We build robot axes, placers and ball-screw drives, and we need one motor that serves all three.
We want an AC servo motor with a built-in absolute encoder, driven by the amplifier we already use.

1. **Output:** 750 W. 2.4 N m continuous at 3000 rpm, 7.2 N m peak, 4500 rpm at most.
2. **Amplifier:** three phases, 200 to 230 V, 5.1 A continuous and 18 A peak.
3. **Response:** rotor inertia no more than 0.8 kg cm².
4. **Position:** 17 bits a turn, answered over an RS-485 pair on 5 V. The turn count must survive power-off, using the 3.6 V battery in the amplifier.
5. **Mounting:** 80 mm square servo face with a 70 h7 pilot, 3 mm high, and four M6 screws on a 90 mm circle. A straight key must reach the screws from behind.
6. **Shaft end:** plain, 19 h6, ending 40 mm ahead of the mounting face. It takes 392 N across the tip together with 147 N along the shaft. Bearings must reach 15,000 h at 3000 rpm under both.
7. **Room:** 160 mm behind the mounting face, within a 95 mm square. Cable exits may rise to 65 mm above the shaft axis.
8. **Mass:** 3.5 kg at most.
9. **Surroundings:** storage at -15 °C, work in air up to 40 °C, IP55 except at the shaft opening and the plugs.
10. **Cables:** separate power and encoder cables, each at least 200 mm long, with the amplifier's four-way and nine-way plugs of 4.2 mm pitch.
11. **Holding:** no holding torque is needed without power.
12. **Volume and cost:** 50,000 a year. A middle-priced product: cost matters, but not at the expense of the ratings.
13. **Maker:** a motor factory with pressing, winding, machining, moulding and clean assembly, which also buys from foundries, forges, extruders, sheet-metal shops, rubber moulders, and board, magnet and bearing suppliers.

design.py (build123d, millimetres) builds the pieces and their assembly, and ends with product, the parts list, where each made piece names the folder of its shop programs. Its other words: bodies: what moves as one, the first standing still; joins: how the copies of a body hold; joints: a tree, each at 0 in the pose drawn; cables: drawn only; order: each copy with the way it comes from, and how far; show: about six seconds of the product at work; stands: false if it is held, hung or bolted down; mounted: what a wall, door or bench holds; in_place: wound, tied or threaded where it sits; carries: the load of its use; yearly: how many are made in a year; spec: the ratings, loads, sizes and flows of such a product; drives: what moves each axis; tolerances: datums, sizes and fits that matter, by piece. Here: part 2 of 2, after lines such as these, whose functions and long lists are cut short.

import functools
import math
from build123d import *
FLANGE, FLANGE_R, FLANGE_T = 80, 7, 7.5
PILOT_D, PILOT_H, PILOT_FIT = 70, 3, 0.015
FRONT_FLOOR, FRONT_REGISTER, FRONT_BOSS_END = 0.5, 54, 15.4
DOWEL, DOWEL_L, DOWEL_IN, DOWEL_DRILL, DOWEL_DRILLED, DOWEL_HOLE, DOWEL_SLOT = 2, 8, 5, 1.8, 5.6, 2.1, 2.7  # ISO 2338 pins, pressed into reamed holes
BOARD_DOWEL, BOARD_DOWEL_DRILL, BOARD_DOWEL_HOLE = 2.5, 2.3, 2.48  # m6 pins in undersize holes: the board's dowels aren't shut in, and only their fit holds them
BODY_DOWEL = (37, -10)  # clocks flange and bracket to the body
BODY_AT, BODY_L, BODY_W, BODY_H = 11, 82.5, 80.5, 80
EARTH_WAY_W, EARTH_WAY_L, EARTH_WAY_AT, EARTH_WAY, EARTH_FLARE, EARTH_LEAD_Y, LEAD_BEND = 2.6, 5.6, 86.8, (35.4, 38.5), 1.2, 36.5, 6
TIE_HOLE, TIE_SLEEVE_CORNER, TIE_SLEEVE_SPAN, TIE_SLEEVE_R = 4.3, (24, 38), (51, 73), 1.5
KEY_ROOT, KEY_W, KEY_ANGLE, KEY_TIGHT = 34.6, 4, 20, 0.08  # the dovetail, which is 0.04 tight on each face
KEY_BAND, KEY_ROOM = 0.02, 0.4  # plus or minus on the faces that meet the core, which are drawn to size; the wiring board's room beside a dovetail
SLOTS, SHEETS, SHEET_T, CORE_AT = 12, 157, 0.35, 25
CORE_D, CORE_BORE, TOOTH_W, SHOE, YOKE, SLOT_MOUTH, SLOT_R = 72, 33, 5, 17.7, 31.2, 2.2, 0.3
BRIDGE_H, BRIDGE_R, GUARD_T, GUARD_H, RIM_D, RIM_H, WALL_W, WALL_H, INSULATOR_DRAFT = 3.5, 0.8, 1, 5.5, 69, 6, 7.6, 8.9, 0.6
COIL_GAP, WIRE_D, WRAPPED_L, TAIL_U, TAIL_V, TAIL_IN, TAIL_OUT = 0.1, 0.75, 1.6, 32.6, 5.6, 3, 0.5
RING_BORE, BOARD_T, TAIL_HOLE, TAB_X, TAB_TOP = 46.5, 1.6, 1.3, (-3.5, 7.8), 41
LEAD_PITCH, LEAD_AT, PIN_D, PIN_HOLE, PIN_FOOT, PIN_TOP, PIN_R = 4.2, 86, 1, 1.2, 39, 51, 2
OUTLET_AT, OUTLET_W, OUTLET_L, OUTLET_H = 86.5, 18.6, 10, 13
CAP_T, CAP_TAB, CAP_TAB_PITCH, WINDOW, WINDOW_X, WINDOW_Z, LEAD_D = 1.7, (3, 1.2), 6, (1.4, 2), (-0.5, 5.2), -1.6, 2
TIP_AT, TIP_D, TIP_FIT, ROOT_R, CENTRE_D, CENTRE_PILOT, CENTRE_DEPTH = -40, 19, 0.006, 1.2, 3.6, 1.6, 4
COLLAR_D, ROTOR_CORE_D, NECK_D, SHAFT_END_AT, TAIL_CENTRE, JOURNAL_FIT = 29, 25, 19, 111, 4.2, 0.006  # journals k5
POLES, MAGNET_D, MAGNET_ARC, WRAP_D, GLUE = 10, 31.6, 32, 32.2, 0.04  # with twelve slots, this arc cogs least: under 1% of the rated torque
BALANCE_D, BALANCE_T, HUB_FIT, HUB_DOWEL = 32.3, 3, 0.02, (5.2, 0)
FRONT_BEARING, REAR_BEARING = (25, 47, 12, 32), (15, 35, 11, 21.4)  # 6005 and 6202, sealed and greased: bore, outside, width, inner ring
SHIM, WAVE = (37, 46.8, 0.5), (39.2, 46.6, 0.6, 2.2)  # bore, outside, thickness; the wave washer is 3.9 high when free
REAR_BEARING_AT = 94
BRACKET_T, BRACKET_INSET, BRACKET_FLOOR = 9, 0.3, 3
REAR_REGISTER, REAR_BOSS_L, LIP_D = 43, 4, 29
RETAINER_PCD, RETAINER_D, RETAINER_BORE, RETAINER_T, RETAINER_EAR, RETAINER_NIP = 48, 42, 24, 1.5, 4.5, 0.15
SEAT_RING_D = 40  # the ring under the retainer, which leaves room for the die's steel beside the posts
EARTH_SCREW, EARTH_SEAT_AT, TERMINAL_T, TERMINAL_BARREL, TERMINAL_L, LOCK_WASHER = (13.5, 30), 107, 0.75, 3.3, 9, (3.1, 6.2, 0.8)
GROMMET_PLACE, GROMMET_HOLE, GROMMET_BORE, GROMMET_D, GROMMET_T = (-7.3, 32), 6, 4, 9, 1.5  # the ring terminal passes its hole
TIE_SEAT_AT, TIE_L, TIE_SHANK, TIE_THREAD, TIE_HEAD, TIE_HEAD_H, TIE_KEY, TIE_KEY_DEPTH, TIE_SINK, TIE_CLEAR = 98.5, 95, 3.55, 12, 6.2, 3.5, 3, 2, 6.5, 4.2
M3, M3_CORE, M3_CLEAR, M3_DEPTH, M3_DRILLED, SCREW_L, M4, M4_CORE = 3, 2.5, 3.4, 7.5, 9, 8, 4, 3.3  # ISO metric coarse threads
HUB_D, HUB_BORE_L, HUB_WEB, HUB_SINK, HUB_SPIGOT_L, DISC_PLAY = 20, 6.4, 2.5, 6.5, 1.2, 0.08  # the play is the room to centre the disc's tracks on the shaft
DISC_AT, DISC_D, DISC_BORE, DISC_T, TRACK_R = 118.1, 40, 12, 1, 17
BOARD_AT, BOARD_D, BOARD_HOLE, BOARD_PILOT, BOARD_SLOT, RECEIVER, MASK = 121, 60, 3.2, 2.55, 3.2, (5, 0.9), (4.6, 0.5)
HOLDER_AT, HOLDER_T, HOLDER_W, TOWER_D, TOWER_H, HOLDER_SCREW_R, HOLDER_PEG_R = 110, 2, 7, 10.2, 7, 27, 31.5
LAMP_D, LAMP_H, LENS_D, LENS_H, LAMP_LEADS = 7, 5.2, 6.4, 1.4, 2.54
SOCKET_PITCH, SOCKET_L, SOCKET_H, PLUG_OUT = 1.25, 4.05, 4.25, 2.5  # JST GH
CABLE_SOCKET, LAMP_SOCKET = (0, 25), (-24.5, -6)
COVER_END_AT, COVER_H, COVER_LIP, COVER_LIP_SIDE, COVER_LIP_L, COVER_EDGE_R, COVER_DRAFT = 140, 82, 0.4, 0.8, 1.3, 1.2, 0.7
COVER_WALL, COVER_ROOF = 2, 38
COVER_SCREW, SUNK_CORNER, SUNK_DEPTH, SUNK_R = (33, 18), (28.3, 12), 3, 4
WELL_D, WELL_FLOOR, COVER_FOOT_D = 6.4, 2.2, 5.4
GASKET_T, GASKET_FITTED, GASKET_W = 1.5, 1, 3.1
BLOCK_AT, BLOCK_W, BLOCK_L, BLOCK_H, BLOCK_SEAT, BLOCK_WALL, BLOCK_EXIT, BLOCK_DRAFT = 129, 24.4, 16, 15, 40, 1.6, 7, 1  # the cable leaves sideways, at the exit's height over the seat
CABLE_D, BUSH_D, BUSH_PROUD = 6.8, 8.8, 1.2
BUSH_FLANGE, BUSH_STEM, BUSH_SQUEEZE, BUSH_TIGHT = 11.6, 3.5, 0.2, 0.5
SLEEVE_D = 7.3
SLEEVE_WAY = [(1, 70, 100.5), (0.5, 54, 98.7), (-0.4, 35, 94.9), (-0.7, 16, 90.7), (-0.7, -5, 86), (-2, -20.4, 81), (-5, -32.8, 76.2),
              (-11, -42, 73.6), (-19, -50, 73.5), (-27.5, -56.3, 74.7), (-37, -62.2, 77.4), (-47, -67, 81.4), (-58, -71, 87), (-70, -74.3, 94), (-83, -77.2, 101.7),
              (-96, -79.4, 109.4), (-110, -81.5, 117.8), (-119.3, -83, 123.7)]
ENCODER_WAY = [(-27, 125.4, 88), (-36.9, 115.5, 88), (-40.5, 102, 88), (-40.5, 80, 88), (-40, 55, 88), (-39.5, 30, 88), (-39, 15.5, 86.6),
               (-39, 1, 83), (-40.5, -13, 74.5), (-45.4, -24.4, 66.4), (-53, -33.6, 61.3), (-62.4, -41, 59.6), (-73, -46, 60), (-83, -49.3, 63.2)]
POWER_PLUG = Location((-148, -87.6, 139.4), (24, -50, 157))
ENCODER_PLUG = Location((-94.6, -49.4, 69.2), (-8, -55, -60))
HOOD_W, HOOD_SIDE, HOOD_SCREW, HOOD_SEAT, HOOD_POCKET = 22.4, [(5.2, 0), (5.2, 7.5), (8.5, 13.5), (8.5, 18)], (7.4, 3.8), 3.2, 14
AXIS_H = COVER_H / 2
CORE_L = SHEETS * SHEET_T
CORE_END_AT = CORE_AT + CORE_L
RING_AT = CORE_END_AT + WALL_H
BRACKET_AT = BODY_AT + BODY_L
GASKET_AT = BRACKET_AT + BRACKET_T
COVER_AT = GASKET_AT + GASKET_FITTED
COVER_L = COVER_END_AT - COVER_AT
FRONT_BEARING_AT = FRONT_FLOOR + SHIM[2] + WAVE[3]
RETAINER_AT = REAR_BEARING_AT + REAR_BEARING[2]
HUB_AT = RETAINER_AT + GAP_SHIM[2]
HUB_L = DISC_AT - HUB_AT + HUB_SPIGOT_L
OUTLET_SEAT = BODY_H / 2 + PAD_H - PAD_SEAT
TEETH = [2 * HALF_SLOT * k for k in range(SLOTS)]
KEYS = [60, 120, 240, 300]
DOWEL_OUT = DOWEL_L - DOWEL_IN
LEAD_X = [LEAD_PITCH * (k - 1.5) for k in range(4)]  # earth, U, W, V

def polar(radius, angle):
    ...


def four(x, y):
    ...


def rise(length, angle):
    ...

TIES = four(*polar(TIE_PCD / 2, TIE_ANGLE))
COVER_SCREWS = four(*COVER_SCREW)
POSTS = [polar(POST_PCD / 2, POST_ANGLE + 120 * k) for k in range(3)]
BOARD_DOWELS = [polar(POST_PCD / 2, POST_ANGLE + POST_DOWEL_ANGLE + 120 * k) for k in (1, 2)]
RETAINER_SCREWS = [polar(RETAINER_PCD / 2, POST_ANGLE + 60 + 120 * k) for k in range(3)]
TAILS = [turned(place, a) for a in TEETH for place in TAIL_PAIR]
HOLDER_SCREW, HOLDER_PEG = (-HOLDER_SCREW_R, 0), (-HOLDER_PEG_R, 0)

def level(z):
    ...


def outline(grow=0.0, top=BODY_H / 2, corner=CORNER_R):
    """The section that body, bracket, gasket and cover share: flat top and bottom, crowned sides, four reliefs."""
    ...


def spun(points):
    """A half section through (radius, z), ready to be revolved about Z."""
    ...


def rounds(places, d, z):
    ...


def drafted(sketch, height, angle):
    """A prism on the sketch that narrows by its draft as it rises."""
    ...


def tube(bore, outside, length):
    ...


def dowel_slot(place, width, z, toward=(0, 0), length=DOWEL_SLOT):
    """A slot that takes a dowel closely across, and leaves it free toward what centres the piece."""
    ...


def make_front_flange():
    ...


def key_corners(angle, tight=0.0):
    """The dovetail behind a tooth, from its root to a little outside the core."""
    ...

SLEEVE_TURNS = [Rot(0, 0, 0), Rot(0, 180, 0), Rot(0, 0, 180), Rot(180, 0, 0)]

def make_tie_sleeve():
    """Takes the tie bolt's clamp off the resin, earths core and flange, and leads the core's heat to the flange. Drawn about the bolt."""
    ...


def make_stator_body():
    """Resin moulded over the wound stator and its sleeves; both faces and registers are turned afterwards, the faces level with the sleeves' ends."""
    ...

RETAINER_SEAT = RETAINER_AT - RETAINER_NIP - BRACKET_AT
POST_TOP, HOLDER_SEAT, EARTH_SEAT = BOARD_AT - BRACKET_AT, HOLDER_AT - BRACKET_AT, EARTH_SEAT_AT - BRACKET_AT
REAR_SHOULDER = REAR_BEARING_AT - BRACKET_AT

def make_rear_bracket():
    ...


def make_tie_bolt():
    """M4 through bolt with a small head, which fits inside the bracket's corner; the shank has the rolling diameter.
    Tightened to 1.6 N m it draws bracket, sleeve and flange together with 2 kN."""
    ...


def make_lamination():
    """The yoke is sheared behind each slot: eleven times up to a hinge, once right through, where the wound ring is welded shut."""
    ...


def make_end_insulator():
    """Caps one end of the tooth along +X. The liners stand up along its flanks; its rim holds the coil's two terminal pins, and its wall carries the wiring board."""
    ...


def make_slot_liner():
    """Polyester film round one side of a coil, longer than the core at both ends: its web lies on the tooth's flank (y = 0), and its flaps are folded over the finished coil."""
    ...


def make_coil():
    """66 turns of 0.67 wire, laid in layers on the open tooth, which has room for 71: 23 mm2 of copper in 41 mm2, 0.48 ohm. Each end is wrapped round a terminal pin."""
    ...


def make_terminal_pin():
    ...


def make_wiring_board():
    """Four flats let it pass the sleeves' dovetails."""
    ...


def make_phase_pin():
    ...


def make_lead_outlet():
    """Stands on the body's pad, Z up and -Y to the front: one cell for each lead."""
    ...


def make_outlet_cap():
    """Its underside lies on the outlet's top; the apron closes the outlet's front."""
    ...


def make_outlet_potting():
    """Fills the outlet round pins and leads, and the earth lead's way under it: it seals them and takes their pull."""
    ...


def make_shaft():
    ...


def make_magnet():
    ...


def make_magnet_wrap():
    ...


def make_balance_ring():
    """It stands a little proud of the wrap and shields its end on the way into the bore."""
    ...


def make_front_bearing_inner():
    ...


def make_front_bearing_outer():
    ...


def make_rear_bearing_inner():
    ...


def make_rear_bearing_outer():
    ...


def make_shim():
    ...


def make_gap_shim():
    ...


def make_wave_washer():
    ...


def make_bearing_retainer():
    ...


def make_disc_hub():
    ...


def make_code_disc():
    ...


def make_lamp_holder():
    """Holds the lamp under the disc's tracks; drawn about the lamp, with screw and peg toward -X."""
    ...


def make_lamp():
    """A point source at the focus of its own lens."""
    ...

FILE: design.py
def make_encoder_board():
    """A hole and a slot set it on two dowels; the mask is glued true to them."""
    with BuildPart() as board:
        extrude(rounds([(0, 0)], BOARD_D, 0), BOARD_T)
        with Locations(*POSTS):
            Hole(BOARD_HOLE / 2)
        with Locations(BOARD_DOWELS[0]):
            Hole(BOARD_PILOT / 2)
        extrude(dowel_slot(BOARD_DOWELS[1], BOARD_PILOT, 0, BOARD_DOWELS[0], BOARD_SLOT), BOARD_T, mode=Mode.SUBTRACT)
    return board.part


def square_chip(side, thick):
    with BuildPart() as chip:
        Box(side, side, thick, align=(Align.CENTER, Align.CENTER, Align.MAX))
    return chip.part


def make_receiver():
    return square_chip(*RECEIVER)


def make_mask():
    return square_chip(*MASK)


def board_plug(ways):
    """A keyed plug as it sits in its socket, whose mouth faces +Y."""
    with BuildPart() as plug:
        with BuildSketch(Plane.XZ.offset(0.6)):
            with Locations((0, 1.8)):
                Rectangle(SOCKET_PITCH * (ways + 1), 2.4)
            with Locations((0, 3.3)):
                Rectangle(SOCKET_PITCH * (ways - 1), 0.6)
        extrude(amount=-(SOCKET_L - 1 + PLUG_OUT))
    return plug.part


def board_socket(ways):
    with BuildPart() as socket:
        with Locations((0, -1.6, 0)):
            Box(SOCKET_PITCH * (ways - 1) + 4.5, SOCKET_L, SOCKET_H, align=(Align.CENTER, Align.MIN, Align.MIN))
        add(board_plug(ways), mode=Mode.SUBTRACT)
    return socket.part


def make_cable_socket():
    return board_socket(6)


def make_cable_plug():
    return board_plug(6)


def make_lamp_socket():
    return board_socket(2)


def make_lamp_plug():
    return board_plug(2)


def make_cover_gasket():
    """A frame with an eye round each of the cover's feet, so that water in a screw well gets no further."""
    eye = COVER_FOOT_D / 2 + 0.05
    with BuildSketch() as window:
        add(outline(0.1 - GASKET_W, COVER_H / 2 - 0.3 - GASKET_W))
        with Locations(*COVER_SCREWS):
            Circle(eye + GASKET_W, mode=Mode.SUBTRACT)
        fillet([v for v in window.vertices() if abs(math.dist((abs(v.X), abs(v.Y)), COVER_SCREW) - eye - GASKET_W) < 0.01], 1)
    with BuildPart() as gasket:
        with BuildSketch():
            add(outline(0.1, COVER_H / 2 - 0.3))
            add(window.sketch, mode=Mode.SUBTRACT)
            with Locations(*COVER_SCREWS):
                Circle(eye, mode=Mode.SUBTRACT)
        extrude(amount=GASKET_T)
    return gasket.part


def sunk_corners(grow, z):
    with BuildSketch(level(z)) as corners:
        with Locations(*four(SUNK_CORNER[0] + 15, SUNK_CORNER[1] + 15)):
            RectangleRounded(30 + 2 * grow, 30 + 2 * grow, SUNK_R + grow)
    return corners.sketch


def cover_room():
    """The cover's inside, which passes round the four screw wells."""
    with BuildPart() as room:
        with BuildSketch(mode=Mode.PRIVATE) as section:
            add(outline(-COVER_WALL - 0.1, COVER_ROOF, 1.5))
            with Locations(*COVER_SCREWS):
                Circle(WELL_D / 2 + COVER_WALL, mode=Mode.SUBTRACT)
            fillet([v for v in section.vertices() if abs(math.dist((abs(v.X), abs(v.Y)), COVER_SCREW) - WELL_D / 2 - COVER_WALL) < 0.01], 1.2)
        add(drafted(section.sketch, COVER_L - COVER_WALL, COVER_DRAFT))
        extrude(sunk_corners(COVER_WALL, COVER_L - COVER_WALL), -SUNK_DEPTH, taper=COVER_DRAFT, mode=Mode.SUBTRACT)
        fillet(room.faces().sort_by(Axis.Z)[-1].edges(), 0.7)
    return room.part


def cover_window(reach=BLOCK_H):
    """The outlet's flat seat and the hole for the cable's cores, which a slide forms from above."""
    with BuildPart() as window:
        with BuildSketch(Plane.XZ.offset(-BLOCK_SEAT)):
            with Locations((0, BLOCK_AT - COVER_AT)):
                RectangleRounded(BLOCK_W + 0.2, BLOCK_L + 0.2, 1.5)
        extrude(amount=-reach)
        with BuildSketch(Plane.XZ.offset(-BLOCK_SEAT)):
            with Locations((0, BLOCK_AT - COVER_AT)):
                Circle(BUSH_D / 2)
        extrude(amount=BUSH_STEM)
    return window.part


def make_encoder_cover():
    with BuildPart() as cover:
        add(drafted(outline(-0.1, COVER_H / 2 - COVER_LIP, COVER_EDGE_R + 0.7), COVER_L, COVER_DRAFT))
        fillet(cover.edges().group_by(Axis.Z)[-1], COVER_EDGE_R)
        add(drafted(outline(COVER_LIP_SIDE, COVER_H / 2), COVER_LIP_L, 2))
        extrude(sunk_corners(0, COVER_L), -SUNK_DEPTH, taper=2, mode=Mode.SUBTRACT)
        add(cover_room(), mode=Mode.SUBTRACT)
        extrude(rounds(COVER_SCREWS, COVER_FOOT_D, 0), -GASKET_FITTED, taper=2)  # feet that set the gasket's squeeze
        extrude(rounds(COVER_SCREWS, WELL_D + 2 * rise(COVER_L, COVER_DRAFT), COVER_L), WELL_FLOOR - COVER_L, taper=COVER_DRAFT, mode=Mode.SUBTRACT)
        with Locations(*COVER_SCREWS):
            Hole(M3_CLEAR / 2)
        add(cover_window(), mode=Mode.SUBTRACT)
    return cover.part


def make_encoder_outlet():
    with BuildPart() as block:
        with BuildSketch():
            RectangleRounded(BLOCK_W, BLOCK_L, 1.4)
        extrude(amount=BLOCK_H, taper=BLOCK_DRAFT)
        fillet(block.edges().group_by(Axis.Z)[-1], 0.8)
        with BuildSketch():
            RectangleRounded(BLOCK_W - 2 * BLOCK_WALL, BLOCK_L - 2 * BLOCK_WALL, 1)
        extrude(amount=BLOCK_H - BLOCK_WALL, taper=BLOCK_DRAFT, mode=Mode.SUBTRACT)
        fillet(block.faces().filter_by(Plane.XY).sort_by(Axis.Z)[1].edges(), 0.5)
        with BuildSketch(Plane.YZ.offset(-BLOCK_W / 2)):  # the bush's hole, in one side wall
            with Locations((0, BLOCK_EXIT)):
                Circle(BUSH_D / 2)
        extrude(amount=2 * BLOCK_WALL, mode=Mode.SUBTRACT)
    return block.part


def make_cable_bush():
    """Drawn free, with Z along the cable and out of the motor; the outlet's wall lies from z = 0 to BLOCK_WALL. The wall squeezes it on to the jacket, to which it is glued, and its barb takes the cable's pull."""
    bore, neck, flange, top = CABLE_D / 2, (BUSH_D + BUSH_TIGHT) / 2, BUSH_FLANGE / 2, BLOCK_WALL + BUSH_PROUD
    inside, outside = BUSH_SQUEEZE, BLOCK_WALL - BUSH_SQUEEZE
    with BuildPart() as bush:
        revolve(spun([(bore, -BUSH_STEM), (BUSH_D / 2 - 0.3, -BUSH_STEM), (flange, -1), (flange, inside), (neck, inside), (neck, outside), (flange, outside), (flange, top), (bore, top)]))
    return bush.part


# ---------------------------------------------------------------- plugs and small bought parts

def make_power_plug():
    """Four ways at 4.2 pitch; the leads enter at z = 0."""
    with BuildPart() as plug:
        Box(9.6, 9.6, 10, align=(Align.CENTER, Align.CENTER, Align.MIN))
        with BuildSketch(level(10)):
            with GridLocations(LEAD_PITCH, LEAD_PITCH, 2, 2):
                RectangleRounded(3.7, 3.7, 0.6)
        extrude(amount=9.6)
        with BuildSketch(Plane.YZ):  # latch
            Polygon((4.8, 6), (6.5, 6), (7.6, -1), (8.8, -1), (7.8, 7), (7.8, 15.5), (5.6, 15.5), (5.6, 14), (6.6, 14), (6.6, 8), (4.8, 8), align=None)
        extrude(amount=2, both=True)
        for z, depth in ((0, 3), (19.6, -6)):
            with BuildSketch(level(z)):
                with GridLocations(LEAD_PITCH, LEAD_PITCH, 2, 2):
                    Rectangle(2.6, 2.6)
            extrude(amount=depth, mode=Mode.SUBTRACT)
    return plug.part


def make_encoder_plug():
    """Nine ways at 4.2 pitch; its back lies at z = 0."""
    with BuildPart() as plug:
        Box(13.8, 13.8, 13, align=(Align.CENTER, Align.CENTER, Align.MIN))
        with BuildSketch(level(13)):
            with GridLocations(LEAD_PITCH, LEAD_PITCH, 3, 3):
                RectangleRounded(3.8, 3.8, 0.4)
        extrude(amount=8.5)
        with BuildSketch(Plane.XZ):  # latches
            Polygon((-6.9, 4.2), (6.9, 4.2), (10.6, 4.2), (10.6, 12), (6.9, 12.8), (-6.9, 12.8), (-10.6, 12), (-10.6, 4.2), align=None)
        extrude(amount=5, both=True)
        with BuildSketch(level(21.5)):
            with GridLocations(LEAD_PITCH, LEAD_PITCH, 3, 3):
                Circle(1.4)
        extrude(amount=-6, mode=Mode.SUBTRACT)
    return plug.part


def make_hood_shell():
    """One of two like halves, which clamp the jacket and hold the plug."""
    x, z = HOOD_SCREW
    with BuildPart() as shell:
        with BuildSketch(Plane.YZ):
            Polygon((0, 0), *HOOD_SIDE, (0, HOOD_SIDE[-1][1]), align=None)
        extrude(amount=HOOD_W / 2, both=True)
        extrude(rounds([(0, 0)], CABLE_D, 0), HOOD_POCKET, mode=Mode.SUBTRACT)
        with Locations((0, 0, HOOD_POCKET)):
            Box(14.1, 14.1, 5, align=(Align.CENTER, Align.CENTER, Align.MIN), mode=Mode.SUBTRACT)
        with Locations(Plane((-x, HOOD_SIDE[0][0], z), z_dir=(0, 1, 0))):
            CounterBoreHole(M3_CLEAR / 2, 3, HOOD_SIDE[0][0] - HOOD_SEAT)
        with Locations(Plane((x, HOOD_SIDE[0][0], z), z_dir=(0, 1, 0))):
            Hole(M3 / 2)
    return shell.part


def make_earth_terminal():
    with BuildPart() as terminal:
        with BuildSketch():
            Circle(2.85)
            with Locations((2.4, 0)):
                Rectangle(4.8, 2.8)
            Circle(1.6, mode=Mode.SUBTRACT)
        extrude(amount=TERMINAL_T)
        with BuildSketch(Plane.YZ.offset(TERMINAL_L)):
            with Locations((0, TERMINAL_BARREL / 2)):
                Circle(TERMINAL_BARREL / 2)
                Circle(TERMINAL_BARREL / 2 - TERMINAL_T, mode=Mode.SUBTRACT)
        extrude(amount=-4.8)
    return terminal.part


def make_grommet():
    """The wall that it sits in lies from z = 0 to GROMMET_T."""
    bore, groove, lip, t = GROMMET_BORE / 2, GROMMET_HOLE / 2, GROMMET_D / 2, GROMMET_T
    with BuildPart() as grommet:
        revolve(spun([(bore, -t), (lip, -t), (lip, 0), (groove, 0), (groove, t), (lip, t), (lip, 2 * t), (bore, 2 * t)]))
        fillet(grommet.edges().filter_by(GeomType.CIRCLE).group_by(SortBy.RADIUS)[-1], 0.6)
    return grommet.part


def make_lock_washer():
    """Drawn flat, as it lies under the tightened screw."""
    bore, outside, thick = LOCK_WASHER
    with BuildPart() as washer:
        add(tube(bore, outside, thick))
        with Locations(Location((outside / 2, 0, thick / 2), (30, 0, 0))):
            Box(outside / 2, 0.25, 4 * thick, mode=Mode.SUBTRACT)
    return washer.part


def make_dowel(d=DOWEL):
    with BuildPart() as dowel:
        extrude(rounds([(0, 0)], d, 0), DOWEL_L)
        chamfer(dowel.edges().filter_by(GeomType.CIRCLE), d / 10)
    return dowel.part


def make_cap_screw():
    with BuildPart() as screw:
        revolve(spun([(0, -SCREW_L), (1.15, -SCREW_L), (M3 / 2, 0.35 - SCREW_L), (M3 / 2, 0), (2.75, 0), (2.75, 2.7), (2.45, 3), (0, 3)]))
        with BuildSketch(level(3)):
            RegularPolygon(1.25, 6, major_radius=False)
        extrude(amount=-1.6, mode=Mode.SUBTRACT)
    return screw.part


def make_pan_screw():
    with BuildPart() as screw:
        revolve(spun([(0, -SCREW_L), (1.15, -SCREW_L), (M3 / 2, 0.35 - SCREW_L), (M3 / 2, 0), (2.8, 0), (2.8, 2.4), (0, 2.4)]))
        fillet(screw.edges().filter_by(GeomType.CIRCLE).group_by(Axis.Z)[-1], 1.3)
        with BuildSketch(level(2.4)):
            Rectangle(3, 0.7)
            Rectangle(0.7, 3)
        extrude(amount=-1.4, mode=Mode.SUBTRACT)
    return screw.part


# ---------------------------------------------------------------- assembly

MOTOR = Location(Plane((0, 0, AXIS_H), x_dir=(-1, 0, 0), z_dir=(0, 1, 0)))
OVER = Rot(180, 0, 0)


def at(station, place=(0, 0), turn=0):
    return MOTOR * Location((*place, station), (0, 0, turn))


def on_top(station, height):
    return Location((0, station, AXIS_H + height))


def hood_screw(turn):
    return ENCODER_PLUG * Rot(0, 0, turn) * Location((-HOOD_SCREW[0], HOOD_SEAT, HOOD_SCREW[1]), (-90, 0, 0))


LINERS = [at(CORE_AT + CORE_L / 2, turn=a) * Rot(flip, 0, 0) * Pos(SHOE, TOOTH_W / 2) for a in TEETH for flip in (0, 180)]
BOARD_TOP_AT = BOARD_AT + BOARD_T
BUSH_PLACE = on_top(BLOCK_AT, BLOCK_SEAT + BLOCK_EXIT) * Location((rise(BLOCK_EXIT, BLOCK_DRAFT) + BLOCK_WALL - BLOCK_W / 2, 0, 0), (0, -90, 0))

if __name__ == "__main__":
    lamination, insulator, liner, coil, pin = make_lamination(), make_end_insulator(), make_slot_liner(), make_coil(), make_phase_pin()
    magnet, balance_ring, tie_bolt, hood_shell = make_magnet(), make_balance_ring(), make_tie_bolt(), make_hood_shell()
    cap_screw, pan_screw, dowel, tie_sleeve, terminal_pin = make_cap_screw(), make_pan_screw(), make_dowel(), make_tie_sleeve(), make_terminal_pin()
    board_dowel = make_dowel(BOARD_DOWEL)
    assembly = Compound(children=[
        at(0) * make_front_flange(),  # Front flange-1
        at(BODY_AT) * make_stator_body(),  # Stator body-1
        *[at(CORE_AT + SHEET_T * k) * lamination for k in range(SHEETS)],  # Lamination
        *[at(CORE_AT, turn=a) * OVER * insulator for a in TEETH],  # End insulator
        *[at(CORE_END_AT, turn=a) * insulator for a in TEETH],  # End insulator
        *[at(CORE_END_AT + RIM_H - TAIL_IN, place) * terminal_pin for place in TAILS],  # Terminal pin
        *[place * liner for place in LINERS],  # Slot liner
        *[at(CORE_AT, turn=a) * coil for a in TEETH],  # Coil
        *[at(BODY_AT + BODY_L / 2) * turn * Pos(*TIES[0]) * tie_sleeve for turn in SLEEVE_TURNS],  # Tie sleeve
        at(RING_AT) * make_wiring_board(),  # Wiring board-1
        *[at(LEAD_AT, (x, PIN_FOOT)) * pin for x in LEAD_X[1:]],  # Phase pin
        on_top(OUTLET_AT, OUTLET_SEAT) * make_lead_outlet(),  # Lead outlet-1
        on_top(OUTLET_AT, OUTLET_SEAT) * make_outlet_potting(),  # Outlet potting-1
        on_top(OUTLET_AT, OUTLET_SEAT + OUTLET_H) * make_outlet_cap(),  # Outlet cap-1
        at(0) * make_shaft(),  # Shaft-1
        *[at(CORE_AT, turn=360 / POLES * k) * magnet for k in range(POLES)],  # Magnet
        at(CORE_AT) * make_magnet_wrap(),  # Magnet wrap-1
        at(CORE_AT - BALANCE_T) * balance_ring,  # Balance ring-1
        at(CORE_END_AT) * balance_ring,  # Balance ring-2
        at(FRONT_FLOOR) * make_shim(),  # Shim-1
        at(FRONT_FLOOR + SHIM[2]) * make_wave_washer(),  # Wave washer-1
        at(FRONT_BEARING_AT) * make_front_bearing_inner(),  # Front bearing inner-1
        at(FRONT_BEARING_AT) * make_front_bearing_outer(),  # Front bearing outer-1
        at(REAR_BEARING_AT) * make_rear_bearing_inner(),  # Rear bearing inner-1
        at(REAR_BEARING_AT) * make_rear_bearing_outer(),  # Rear bearing outer-1
        at(BRACKET_AT) * make_rear_bracket(),  # Rear bracket-1
        *[at(station, BODY_DOWEL) * dowel for station in (BODY_AT - DOWEL_IN, BRACKET_AT - DOWEL_OUT)],  # Body dowel
        *[at(TIE_SEAT_AT, place) * tie_bolt for place in TIES],  # Tie bolt with thread lock
        at(RETAINER_AT) * make_bearing_retainer(),  # Bearing retainer-1
        *[at(RETAINER_AT + RETAINER_T, place) * cap_screw for place in RETAINER_SCREWS],  # Retainer screw with thread lock
        at(EARTH_SEAT_AT, EARTH_SCREW, 180) * make_earth_terminal(),  # Earth terminal-1
        at(GASKET_AT - BRACKET_FLOOR, GROMMET_PLACE) * make_grommet(),  # Grommet-1
        at(EARTH_SEAT_AT + TERMINAL_T, EARTH_SCREW) * make_lock_washer(),  # Lock washer-1
        at(EARTH_SEAT_AT + TERMINAL_T + LOCK_WASHER[2], EARTH_SCREW) * pan_screw,  # Earth screw-1
        at(HOLDER_AT, (-TRACK_R, 0)) * make_lamp_holder(),  # Lamp holder-1
        at(HOLDER_AT + HOLDER_T, (-TRACK_R, 0)) * make_lamp(),  # Encoder lamp-1
        at(HOLDER_AT + HOLDER_T, HOLDER_SCREW) * pan_screw,  # Holder screw with thread lock-1
        at(SHAFT_END_AT - DOWEL_IN, HUB_DOWEL) * dowel,  # Hub dowel-1
        at(RETAINER_AT) * make_gap_shim(),  # Gap shim-1
        at(HUB_AT) * make_disc_hub(),  # Disc hub-1
        at(DISC_AT) * make_code_disc(),  # Encoder disc-1
        at(HUB_AT + HUB_BORE_L + HUB_WEB) * cap_screw,  # Hub screw with thread lock-1
        *[at(BOARD_AT - DOWEL_IN, place) * board_dowel for place in BOARD_DOWELS],  # Board dowel
        at(BOARD_AT) * make_encoder_board(),  # Encoder board-1
        at(BOARD_AT, (-TRACK_R, 0)) * make_receiver(),  # Encoder receiver-1
        at(BOARD_AT - RECEIVER[1], (-TRACK_R, 0)) * make_mask(),  # Encoder mask-1
        at(BOARD_TOP_AT, CABLE_SOCKET) * make_cable_socket(),  # Cable socket-1
        at(BOARD_TOP_AT, CABLE_SOCKET) * make_cable_plug(),  # Cable plug-1
        at(BOARD_TOP_AT, LAMP_SOCKET, 90) * make_lamp_socket(),  # Lamp socket-1
        at(BOARD_TOP_AT, LAMP_SOCKET, 90) * make_lamp_plug(),  # Lamp plug-1
        *[at(BOARD_TOP_AT, place) * pan_screw for place in POSTS],  # Board screw with thread lock
        at(GASKET_AT) * make_cover_gasket(),  # Cover gasket-1
        at(COVER_AT) * make_encoder_cover(),  # Encoder cover-1
        *[at(COVER_AT + WELL_FLOOR, place) * pan_screw for place in COVER_SCREWS],  # Cover screw with nylon patch
        BUSH_PLACE * make_cable_bush(),  # Cable bush-1
        on_top(BLOCK_AT, BLOCK_SEAT) * make_encoder_outlet(),  # Encoder outlet-1
        POWER_PLUG * make_power_plug(),  # Power plug-1
        ENCODER_PLUG * Pos(0, 0, HOOD_POCKET) * make_encoder_plug(),  # Encoder plug-1
        *[ENCODER_PLUG * Rot(0, 0, turn) * hood_shell for turn in (0, 180)],  # Hood shell
        *[hood_screw(turn) * pan_screw for turn in (0, 180)],  # Hood screw
    ])


# ---------------------------------------------------------------- cables

def point(station, x, y):
    return (MOTOR * Location((x, y, station))).position


def cable(d, finish, way):
    """A cable through points; where no heading is given it heads from the point before to the point after."""
    places = [Vector(p[0]) if len(p) == 2 else Vector(p) for p in way]
    through = []
    for k, (p, place) in enumerate(zip(way, places)):
        legs = [b - a for a, b in zip(places, places[1:])][max(k - 1, 0):k + 1]
        heading = Vector(p[1]) if len(p) == 2 else sum((leg.normalized() for leg in legs), Vector())
        through.append(["frame", [round(v, 2) for v in place], [round(v, 3) for v in heading.normalized()]])
    return {"d": d, "finish": finish, "through": through}


def on(location, x, y, z):
    """A place on a plug and the way into it."""
    return (location * Pos(x, y, z)).position, Plane(location).z_dir


UP, DOWN, BACK, FORE, ASIDE = (0, 0, 1), (0, 0, -1), (0, 1, 0), (0, -1, 0), (-1, 0, 0)


def power_lead(finish, x, start, in_sleeve, in_plug):
    """From inside the motor up through the cap, along the sleeve and into the plug."""
    spine = Edge.make_spline([Vector(p) for p in SLEEVE_WAY])
    way = [*start, (point(LEAD_AT, x, OUTLET_SEAT + OUTLET_H + CAP_T - 0.5), UP)]
    u, v = polar(0.73 * LEAD_D, in_sleeve)
    for k in range(25):
        place, heading = spine @ (k / 24), spine % (k / 24)
        across = Vector(UP).cross(heading).normalized()
        way.append((place + across * u + heading.cross(across) * v, heading))
    cell = [side * LEAD_PITCH / 2 for side in in_plug]
    return cable(LEAD_D, finish, [*way, on(POWER_PLUG, *cell, 0), on(POWER_PLUG, *cell, 3)])


def from_pin(x):
    return [(point(LEAD_AT, x, PIN_TOP), UP)]


BARREL_AT = EARTH_SEAT_AT + TERMINAL_BARREL / 2
EARTH_START = [(point(BARREL_AT, EARTH_SCREW[0] - TERMINAL_L, EARTH_SCREW[1]), (1, 0, 0)), (point(BARREL_AT, -1, EARTH_SCREW[1] + 0.3), (1, 0, 0.1)),
               (point(GASKET_AT, GROMMET_PLACE[0], GROMMET_PLACE[1] - 0.7), (0, -1, 0.2)), (point(GASKET_AT - 3 * GROMMET_T, GROMMET_PLACE[0], GROMMET_PLACE[1] + 0.8), (-0.1, -1, 0.5)),
               (point(LEAD_AT + LEAD_BEND, LEAD_X[0], EARTH_LEAD_Y), FORE), (point(LEAD_AT, LEAD_X[0], EARTH_LEAD_Y + LEAD_BEND), UP)]
SOCKET_AT, PLUG_BACK = BOARD_TOP_AT + 1.8, SOCKET_L - 1.6 + PLUG_OUT
LOOP_X, JACKET_END, EXIT_Y = 5.6, BLOCK_W / 2 - BLOCK_WALL - BUSH_STEM - 0.5, BLOCK_SEAT + BLOCK_EXIT
CORES = ["red", "black", "blue", "yellow", "orange", "green"]  # 5 V, 0 V, data pair, battery, shield


def encoder_core(k):
    """From the plug in a loop behind the board to the jacket: the slack lets the cover be drawn off before the plug is pulled."""
    x, (u, v) = SOCKET_PITCH * (2.5 - k), polar(1.1, (0, 300, 60, 240, 120, 180)[k])
    side, back, low = math.copysign(1, x), CABLE_SOCKET[1] + PLUG_BACK, 8
    bend = LOOP_X - abs(x)
    down = side * (LOOP_X + bend)
    return cable(0.8, CORES[k] + " plastic", [
        (point(SOCKET_AT, x, back), UP), (point(SOCKET_AT + 0.3, side * LOOP_X, back + bend), (-side, 0.1, 0)), (point(SOCKET_AT + 1.2, down, back), (0, 0.2, -1)),
        (point(BLOCK_AT + v, down, low), DOWN), (point(BLOCK_AT + v, (down + u) / 2, low - abs(down - u) / 2), (side, 0, 0)), (point(BLOCK_AT + v, u, low), UP),
        (point(BLOCK_AT + v, u, BLOCK_SEAT - BUSH_STEM), UP), (point(BLOCK_AT + v, JACKET_END, EXIT_Y - u), ASIDE)])


def lamp_wire(finish, side):
    lead, way = -TRACK_R + side * LAMP_LEADS / 2, LAMP_SOCKET[1] + side * SOCKET_PITCH / 2
    low, edge = HOLDER_AT - 1.6 + side * 0.1, -BOARD_D / 2 - 4
    return cable(0.8, finish, [(point(low, lead, 0), DOWN), (point(low + 0.6, -TRACK_R - 7, way - 0.5), (1, 0.1, 0)), (point(DISC_AT, edge, way), BACK),
                               (point(SOCKET_AT, LAMP_SOCKET[0] - PLUG_BACK, way), (-1, 0, 0))])


# ---------------------------------------------------------------- product

def copies(name, count):
    return [f"{name}-{k + 1}" for k in range(count)]


def made(folder, material, finish, **more):
    return {"folder": folder, "material": material, "finish": finish, **more}


def bought(name, material, finish, grams, **more):
    return {"bought": name, "material": material, "finish": finish, "grams": grams, **more}


def thread(d, start, end, male=False):
    return {"male": male, "d": d, "pitch": {M3: 0.5, M4: 0.7}[d], "from": list(start), "to": list(end)}


def put(names, way=BACK, travel=30):
    return {"put": names if isinstance(names, list) else [names], "from": list(way), "travel": travel}


def radial(angle):
    x, y = polar(1, angle)
    return -round(x, 4), 0, round(y, 4)


SHEET_NAMES, LINER_NAMES = copies("Lamination", SHEETS), copies("Slot liner", len(LINERS))

COILS, MAGNETS, PINS = copies("Coil", SLOTS), copies("Magnet", POLES), copies("Phase pin", 3)
INSULATORS, TERMINALS, TIE_SLEEVES = copies("End insulator", 2 * SLOTS), copies("Terminal pin", len(TAILS)), copies("Tie sleeve", 4)
ENCODER_CONNECTOR = "nine-way connector plug, 4.2 pitch, with contacts and screwed cable hood"
BESIDE_PILOT = (PILOT_D + FLANGE) / 4  # a radius at which flange, body and bracket all have a face
KEY_CORNERS = [Vector(corner) - Vector(TIES[0]) for corner in key_corners(KEYS[0], KEY_TIGHT)]
KEY_FACES = [tuple((KEY_CORNERS[k - 1] + KEY_CORNERS[k]) / 2)[:2] for k in range(3)]  # flank, root and flank of a sleeve's dovetail
CABLE_CONNECTOR, LAMP_CONNECTOR = "JST GH connector, 6 ways, socket and keyed plug, rated to 105 C", "JST GH connector, 2 ways, socket and keyed plug, rated to 105 C"

product = {
    "name": "AC servo motor, 750 W, with absolute encoder",
    "yearly": 50000,
    "pieces": {
        "Front flange": made("front_flange", "aluminium A380", "aluminium", threads=[thread(M4, (*p, BODY_AT), (*p, 0)) for p in TIES]),
        "Stator body": made("stator_body", "bakelite", "#5c5958 plastic"),
        "Lamination": made("lamination", "electrical steel M270-35A", "steel"),
        "End insulator": made("end_insulator", "PBT-GF30 V0", "#e8e2cf plastic"),
        "Slot liner": made("slot_liner", "PET", "white plastic"),
        "Coil": bought("enamelled copper winding wire 0.67 mm, grade 2, 66 turns", "copper", "copper", 31),
        "Terminal pin": bought("solder pin 1 x 8, brass, tinned, pointed, with a knurled foot", "brass", "tin", 0.05),
        "Tie sleeve": made("tie_sleeve", "aluminium 6063-T6", "aluminium"),
        "Wiring board": made("wiring_board", "FR4", "green"),
        "Phase pin": made("phase_pin", "copper", "tin"),
        "Lead outlet": made("lead_outlet", "PBT-GF30 V0", "#454344 plastic"),
        "Outlet potting": bought("two-part epoxy potting paste, 130 C", "epoxy", "black plastic", 1.4),
        "Outlet cap": made("outlet_cap", "PBT-GF30 V0", "black plastic"),
        "Shaft": made("shaft", "steel C45", "bright steel"),
        "Magnet": bought("neodymium arc magnet N42SH, 31.6 x 25 x 55, 32 degrees, magnetised parallel", "neodymium", "nickel", 10.8),
        "Magnet wrap": bought("glass banding tape with epoxy resin, 0.3 thick", "glass fibre", "#d9cf9a plastic", 3.5),
        "Balance ring": made("balance_ring", "brass C360", "brass"),  # drilled to balance each rotor; those holes are left out
        "Shim": bought("shim ring 37 x 47 x 0.5, steel, DIN 988", "steel", "bright steel", 2.5),
        "Wave washer": bought("wave spring washer for bearing 6204, 46.6 x 39.2 x 0.6, 90 N", "spring steel", "bright steel", 2.4, flexible=True),
        "Front bearing inner": {"bought": "BEARING 6005"},
        "Front bearing outer": {"bought": "BEARING 6005"},
        "Rear bearing inner": {"bought": "BEARING 6202"},
        "Rear bearing outer": {"bought": "BEARING 6202"},
        "Rear bracket": made("rear_bracket", "aluminium A380", "#524f50 paint"),
        "Body dowel": {"bought": "ISO2338 2x8"},
        "Tie bolt with thread lock": made("tie_bolt", "bolt steel 23MnB4", "zinc steel", threads=[thread(M4, (0, 0, TIE_THREAD - TIE_L), (0, 0, -TIE_L), True)]),  # the lock also seals the open holes
        "Bearing retainer": made("bearing_retainer", "structural steel S355", "zinc steel"),  # its screws dish it by the nip, which takes up the tolerance of the ring's width
        "Retainer screw with thread lock": {"bought": "ISO4762 M3x8"},
        "Earth terminal": bought("bare crimp ring terminal M3, 0.5-1.5 mm2", "copper, tinned", "tin", 0.4),
        "Grommet": bought("silicone grommet for a 6 mm hole, 6 x 4, 1.5 mm panel", "silicone", "black rubber", 0.23),
        "Lock washer": bought("spring lock washer M3, DIN 127 B, 3.1 x 6.2 x 0.8", "zinc steel", "zinc steel", 0.11),
        "Earth screw": {"bought": "ISO7045 M3x8"},
        "Lamp holder": made("lamp_holder", "PBT-GF30", "black plastic"),
        "Encoder lamp": bought("infrared encoder LED with collimating lens, parallel beam 6.4 mm, 850 nm, 1.5 V 20 mA, rated to 125 C", "epoxy", "clear", 0.3),
        "Holder screw with thread lock": {"bought": "ISO7045 M3x8"},
        "Hub dowel": {"bought": "ISO2338 2x8"},
        "Gap shim": bought("shim ring 15 x 21 x 0.3, steel, DIN 988", "steel", "bright steel", 0.4),
        "Disc hub": made("disc_hub", "aluminium 6061-T6", "aluminium"),
        "Encoder disc": bought("glass code disc 40 x 12 x 1 for an absolute encoder, three chrome tracks true to the ground bore within 0.01", "glass", "chrome", 2.9),
        "Hub screw with thread lock": {"bought": "ISO4762 M3x8"},
        "Board dowel": {"bought": "ISO2338 2.5x8"},
        "Encoder board": made("encoder_board", "FR4", "green"),
        "Encoder receiver": bought("photodiode array for a three-track optical encoder, QFN 5 x 5, 3.3 V, rated to 125 C", "epoxy", "black plastic", 0.07),
        "Encoder mask": bought("glass reticle 4.6 x 4.6 x 0.5, chrome slits", "glass", "clear", 0.03),
        "Cable socket": bought(CABLE_CONNECTOR, "PA6", "#efe9d8 plastic", 0.25),  # both sockets are of a polyamide that bears reflow
        "Cable plug": bought(CABLE_CONNECTOR, "PBT", "white plastic", 0.2),
        "Lamp socket": bought(LAMP_CONNECTOR, "PA6", "#efe9d8 plastic", 0.15),
        "Lamp plug": bought(LAMP_CONNECTOR, "PBT", "white plastic", 0.1),
        "Board screw with thread lock": {"bought": "ISO7045 M3x8"},
        "Cover gasket": made("cover_gasket", "foam", "black rubber"),  # closed-cell nitrile sponge
        "Encoder cover": made("encoder_cover", "PC V0", "black plastic"),
        "Cover screw with nylon patch": {"bought": "ISO7045 M3x8"},  # liquid thread lock would crack the cover
        "Cable bush": made("cable_bush", "rubber NBR", "black rubber"),
        "Encoder outlet": made("encoder_outlet", "PC V0", "black plastic"),
        "Power plug": bought("four-way connector plug, 4.2 pitch, 600 V 9 A, with crimp contacts", "PA6", "#f4f0e4 plastic", 2.2),
        "Encoder plug": bought(ENCODER_CONNECTOR, "PA6", "black plastic", 5),
        "Hood shell": bought(ENCODER_CONNECTOR, "PA6", "#2c2c2e plastic", 2.2, threads=[thread(M3, (HOOD_SCREW[0], 0, HOOD_SCREW[1]), (HOOD_SCREW[0], HOOD_SIDE[0][0], HOOD_SCREW[1]))]),
        "Hood screw": {"bought": "ISO7045 M3x8"},
    },
    "tolerances": {
        "Front flange": {"general": "ISO 2768-mK", "datums": [[BESIDE_PILOT, 0, 0], [PILOT_D / 2, 0, -PILOT_H / 2]], "features": [
            {"at": [PILOT_D / 2, 0, -PILOT_H / 2], "size": [-PILOT_FIT, PILOT_FIT], "ra": 1.6},
            {"at": [FRONT_BEARING[1] / 2, 0, FLANGE_T], "size": "H7", "position": 0.03, "ra": 0.8},
            {"at": [FRONT_REGISTER / 2, 0, BODY_AT + 2], "size": "js7", "position": 0.03}]},
        "Stator body": {"general": "ISO 2768-mK", "datums": [[BESIDE_PILOT, 0, 0], [CORE_BORE / 2, 0, BODY_L / 2]], "features": [
            {"at": [FRONT_REGISTER / 2, 0, 2], "size": "H8", "position": 0.04},
            {"at": [REAR_REGISTER / 2, 0, BODY_L - 2], "size": "H8", "position": 0.04},
            {"at": [BESIDE_PILOT, 0, BODY_L], "place": 0.05}]},
        "Tie sleeve": {"general": "ISO 2768-mK", "datums": [[-TIE_HOLE, 0, -BODY_L / 2]], "features": [
            {"at": [-TIE_HOLE, 0, BODY_L / 2], "place": 0.03},
            *[{"at": [*place, 0], "place": KEY_BAND} for place in KEY_FACES]]},
        "Rear bracket": {"general": "ISO 2768-mK", "datums": [[BESIDE_PILOT, 0, 0], [REAR_REGISTER / 2, 0, -2]], "features": [
            {"at": [REAR_REGISTER / 2, 0, -2], "size": "js7"},
            {"at": [REAR_BEARING[1] / 2, 0, BRACKET_T / 2], "size": "H7", "position": 0.03, "ra": 0.8},
            {"at": [0, 1 - SEAT_RING_D / 2, RETAINER_SEAT], "place": 0.03},
            {"at": [0, LIP_D / 2 + 1, REAR_SHOULDER], "place": 0.03},
            *[{"at": [x, y + M3 / 2 + 0.7, POST_TOP], "place": 0.03} for x, y in POSTS],
            *[{"at": [*place, POST_TOP - 2], "d": M3, "position": 0.1} for place in POSTS],
            *[{"at": [*place, POST_TOP - 2], "d": BOARD_DOWEL_HOLE, "size": "H7", "position": 0.04} for place in BOARD_DOWELS]]},
        "Shaft": {"general": "ISO 2768-mK", "datums": [[FRONT_BEARING[0] / 2, 0, FLANGE_T], [REAR_BEARING[0] / 2, 0, REAR_BEARING_AT + 5]], "features": [
            {"at": [(TIP_D - TIP_FIT) / 2, 0, TIP_AT / 2], "size": "js6", "position": 0.02, "ra": 0.8},
            {"at": [FRONT_BEARING[0] / 2, 0, FLANGE_T], "size": "js5", "ra": 0.4},
            {"at": [REAR_BEARING[0] / 2, 0, REAR_BEARING_AT + 5], "size": "js5", "position": 0.01, "ra": 0.4},
            {"at": [(REAR_BEARING[0] - HUB_FIT) / 2, 0, SHAFT_END_AT - 3], "size": "js5", "position": 0.01, "ra": 0.4}]},
        "Disc hub": {"general": "ISO 2768-fH", "datums": [[HUB_D / 2 - 1, 0, 0], [REAR_BEARING[0] / 2, 0, HUB_BORE_L / 2]], "features": [
            {"at": [REAR_BEARING[0] / 2, 0, HUB_BORE_L / 2], "size": "H6", "ra": 0.8},
            {"at": [(DISC_BORE - DISC_PLAY) / 2, 0, HUB_L - HUB_SPIGOT_L / 2], "size": "js7", "position": 0.02},
            {"at": [HUB_D / 2 - 1, 0, DISC_AT - HUB_AT], "place": 0.03}]},
    },
    "bodies": {
        "frame": ["Front flange-1"],
        "rotor": ["Shaft-1", *MAGNETS, "Magnet wrap-1", *copies("Balance ring", 2), "Front bearing inner-1", "Rear bearing inner-1",
                  "Hub dowel-1", "Gap shim-1", "Disc hub-1", "Encoder disc-1", "Hub screw with thread lock-1"],
    },
    "joins": [
        *[[a, b, "weld"] for a, b in zip(SHEET_NAMES, SHEET_NAMES[1:])],  # laser seams along the grooves
        *[[name, sheet, "press"] for name in TIE_SLEEVES for sheet in (SHEET_NAMES[0], SHEET_NAMES[-1])],  # the dovetails are tight through the whole stack
        *[[name, INSULATORS[SLOTS + k], "tie"] for k, name in enumerate(COILS)],
        *[[name, INSULATORS[SLOTS + k // 2], "press"] for k, name in enumerate(TERMINALS)],
        *[[name, COILS[k // 2], "solder"] for k, name in enumerate(TERMINALS)],
        *[[name, "Wiring board-1", "solder"] for name in TERMINALS + PINS],
        *[["Stator body-1", name, "overmould"] for name in [*SHEET_NAMES, *INSULATORS, *LINER_NAMES, *TERMINALS, *COILS, *TIE_SLEEVES, "Wiring board-1", *PINS]],
        ["Lead outlet-1", "Stator body-1", "glue"], ["Outlet cap-1", "Lead outlet-1", "glue"],
        *[["Outlet potting-1", name, "glue"] for name in ("Stator body-1", "Lead outlet-1", "Outlet cap-1")],
        *[["Stator body-1", name, "glue"] for name in ("Front flange-1", "Rear bracket-1")],  # liquid gasket, on the resin only, which seals and can be parted again; the tie bolts hold
        *[[name, "Shaft-1", "glue"] for name in MAGNETS + copies("Balance ring", 2)],
        *[["Magnet wrap-1", name, "glue"] for name in MAGNETS],  # cured in the oven, then turned to size
        ["Front bearing inner-1", "Shaft-1", "press"], ["Rear bearing inner-1", "Shaft-1", "press"],
        ["Body dowel-1", "Front flange-1", "press"], ["Hub dowel-1", "Shaft-1", "press"],
        *[[name, "Rear bracket-1", "press"] for name in ["Body dowel-2", *copies("Board dowel", 2)]],
        ["Encoder disc-1", "Disc hub-1", "glue"], ["Encoder lamp-1", "Lamp holder-1", "glue"], ["Encoder mask-1", "Encoder receiver-1", "glue"],
        *[[name, "Encoder board-1", "solder"] for name in ("Encoder receiver-1", "Cable socket-1", "Lamp socket-1")],
        ["Encoder outlet-1", "Encoder cover-1", "weld"],  # ultrasonic; the energy director on the rim, which melts away, is left out
    ],
    "joints": [{"name": "shaft", "type": "hinge", "on": "frame", "moves": "rotor", "at": [0, 0, AXIS_H], "axis": list(BACK)}],
    "drives": [{"joint": "shaft", "by": ["Stator body-1", "Magnet wrap-1"], "rated": 2.4, "peak": 7.2, "speed": 4500 * 6, "brake": False}],  # coils and core in the body drive the magnets under the wrap
    # Supply rails, all from the servo amplifier in its cabinet:
    #   U, V, W: three phases, 230 V at most, 5.1 A rated and 18 A peak; power plug, leads of 0.75 mm2, phase pins, wiring board, terminal pins, twelve coils in star, 0.48 ohm a phase.
    #   Earth: power plug, green-yellow lead, its own screw on the rear bracket. The tie bolts clamp the bracket's bare face on the four sleeves and these on the flange, metal on metal;
    #   the sleeves' dovetails earth every sheet of the core, which so screens rotor and bearings from the winding.
    #   5 V, 0.1 A, and the 3.6 V battery, 20 uA: encoder plug, shielded cable, cable socket on the encoder board, which makes 3.3 V and answers on an RS-485 pair.
    #   Encoder lamp: up to 20 mA from a current sink on the encoder board, which holds the light steady; lamp socket and two wires.
    #   The four power leads are insulated for 150 C, the encoder's cores and the lamp's wires for 105 C.
    #   There is no brake or fan; the stop circuit is the amplifier's, which cuts the three phases. Fuse and overload trip are the amplifier's too.
    "cables": [
        power_lead("green-yellow plastic", LEAD_X[0], EARTH_START, -45, (-1, 1)),
        power_lead("red plastic", LEAD_X[1], from_pin(LEAD_X[1]), 45, (-1, -1)),
        power_lead("black plastic", LEAD_X[2], from_pin(LEAD_X[2]), 135, (1, -1)),
        power_lead("white plastic", LEAD_X[3], from_pin(LEAD_X[3]), 225, (1, 1)),
        cable(SLEEVE_D, "black plastic", SLEEVE_WAY),
        cable(CABLE_D, "#3b3a3d rubber", [(point(BLOCK_AT, JACKET_END, EXIT_Y), ASIDE), (point(BLOCK_AT, BLOCK_W / 2 + BUSH_PROUD, EXIT_Y), ASIDE), *ENCODER_WAY, on(ENCODER_PLUG, 0, 0, 0), on(ENCODER_PLUG, 0, 0, HOOD_POCKET)]),
        *[encoder_core(k) for k in range(len(CORES))],
        lamp_wire("red plastic", 1), lamp_wire("black plastic", -1),
    ],
    "order": [
        {"group": "stator", "steps": [
            {"put": SHEET_NAMES[:1]}, *[put(name, travel=5) for name in SHEET_NAMES[1:]],
            put(INSULATORS[:SLOTS], FORE), put(LINER_NAMES[::2], travel=70), put(LINER_NAMES[1::2], travel=70), put(INSULATORS[SLOTS:]), put(TERMINALS, travel=10),
            {"put": COILS, "in_place": "wound"},  # the chain is opened into a line, wound tooth by tooth, closed on a mandrel and welded
            put(TIE_SLEEVES, FORE, 90),
            {"group": "wiring", "steps": [{"put": ["Wiring board-1"]}, put(PINS, FORE, 10)]}, put("@wiring"),
            put("Stator body-1", travel=100),
            put("Lead outlet-1", UP), {"put": ["Outlet potting-1"], "in_place": "poured"}, put("Outlet cap-1", UP)]},  # outlet and cap slide down the soldered leads
        {"group": "rotor", "steps": [
            {"put": ["Shaft-1"]}, put("Hub dowel-1"), put("Balance ring-1", travel=95),
            *[put(name, radial(360 / POLES * k + MAGNET_ARC / 2), 10) for k, name in enumerate(MAGNETS)],  # a comb spaces them from the dowel while the glue cures
            put("Balance ring-2"), {"put": ["Magnet wrap-1"], "in_place": "wound"},
            put(["Front bearing inner-1", "Front bearing outer-1"], FORE, 60)]},
        {"group": "motor", "steps": [
            {"put": ["Rear bracket-1"]}, put("Body dowel-2", FORE), put(copies("Board dowel", 2)),
            put(["Rear bearing inner-1", "Rear bearing outer-1"]), put("Bearing retainer-1"), put(copies("Retainer screw with thread lock", 3)),
            put("@stator", FORE),
            put("@rotor", FORE, 110)]},  # held between centres, clear of the bore; its tail leads into the rear bearing, whose inner ring is backed by a sleeve
        {"put": ["Front flange-1"]}, put("Body dowel-1"), put("Shim-1"), put("Wave washer-1"), put("@motor", travel=65),
        put(copies("Tie bolt with thread lock", 4), travel=110),
        put("Grommet-1"), put("Earth terminal-1"), put("Lock washer-1"), put("Earth screw-1"),
        {"group": "lamp", "steps": [{"put": ["Lamp holder-1"]}, put("Encoder lamp-1")]}, put("@lamp"), put("Holder screw with thread lock-1"),
        put("Gap shim-1"), put("Disc hub-1"), put("Hub screw with thread lock-1"),  # the shim is chosen after gauging the posts against the bearing, and the mask against the board
        put("Encoder disc-1"),  # centred on the turning shaft under a camera, to 0.005, before its glue is cured
        {"group": "board", "steps": [{"put": ["Encoder board-1"]}, put("Encoder receiver-1", FORE), put("Encoder mask-1", FORE), put(["Cable socket-1", "Lamp socket-1"])]},
        put("@board"), put(copies("Board screw with thread lock", 3)), put("Lamp plug-1", (1, 0, 0), 8), put("Cable plug-1", UP, 8),  # a direct current then holds the rotor, and the board stores its angle to the poles
        {"group": "cover", "steps": [
            {"put": ["Encoder cover-1"]},
            {"group": "outlet", "steps": [{"put": ["Encoder outlet-1"]}, put("Cable bush-1", ASIDE)]}, put("@outlet", UP)]},  # the bush is pressed in before the cable fills it
        put("Cover gasket-1"), put("@cover", travel=45), put(copies("Cover screw with nylon patch", 4), travel=50),
        put("Power plug-1", Plane(POWER_PLUG).z_dir),
        put("Encoder plug-1", Plane(ENCODER_PLUG).z_dir), put("Hood shell-1", Plane(ENCODER_PLUG).y_dir), put("Hood shell-2", -Plane(ENCODER_PLUG).y_dir),
        put("Hood screw-1", Plane(ENCODER_PLUG).y_dir), put("Hood screw-2", -Plane(ENCODER_PLUG).y_dir),
    ],
    "show": [{"move": {"shaft": 90}, "seconds": 0.8}, {"move": {"shaft": 180}, "seconds": 0.8}, {"move": {"shaft": 1260}, "seconds": 2.2, "steady": True}, {"move": {"shaft": 0}, "seconds": 2.2}],
    "stands": False,
    "mounted": ["Front flange-1"],
    "carries": [{"on": ["Shaft-1"], "newtons": 392}],
    "spec": {"grams": 3000, "volts": 230, "watts": 750, "rpm": 4500,  # the watts are those at the shaft, at 3000 rpm; the volts come from the amplifier, never from the mains
             "ip": 55,  # but for the shaft's open gap and the two plugs
             "ambient": 40, "celsius": [-15, 90],  # from cold storage to the frame's own heat at rated load
             "mates": [["Front flange-1", "PCD 90"]],
             "loads": [{"on": "Shaft-1", "newtons": 392, "way": list(DOWN), "at": [0, TIP_AT, AXIS_H]}, {"on": "Shaft-1", "newtons": 147, "way": list(BACK), "at": [0, TIP_AT, AXIS_H]},
                       {"joint": "shaft", "newton_metres": 7.2}]},
}
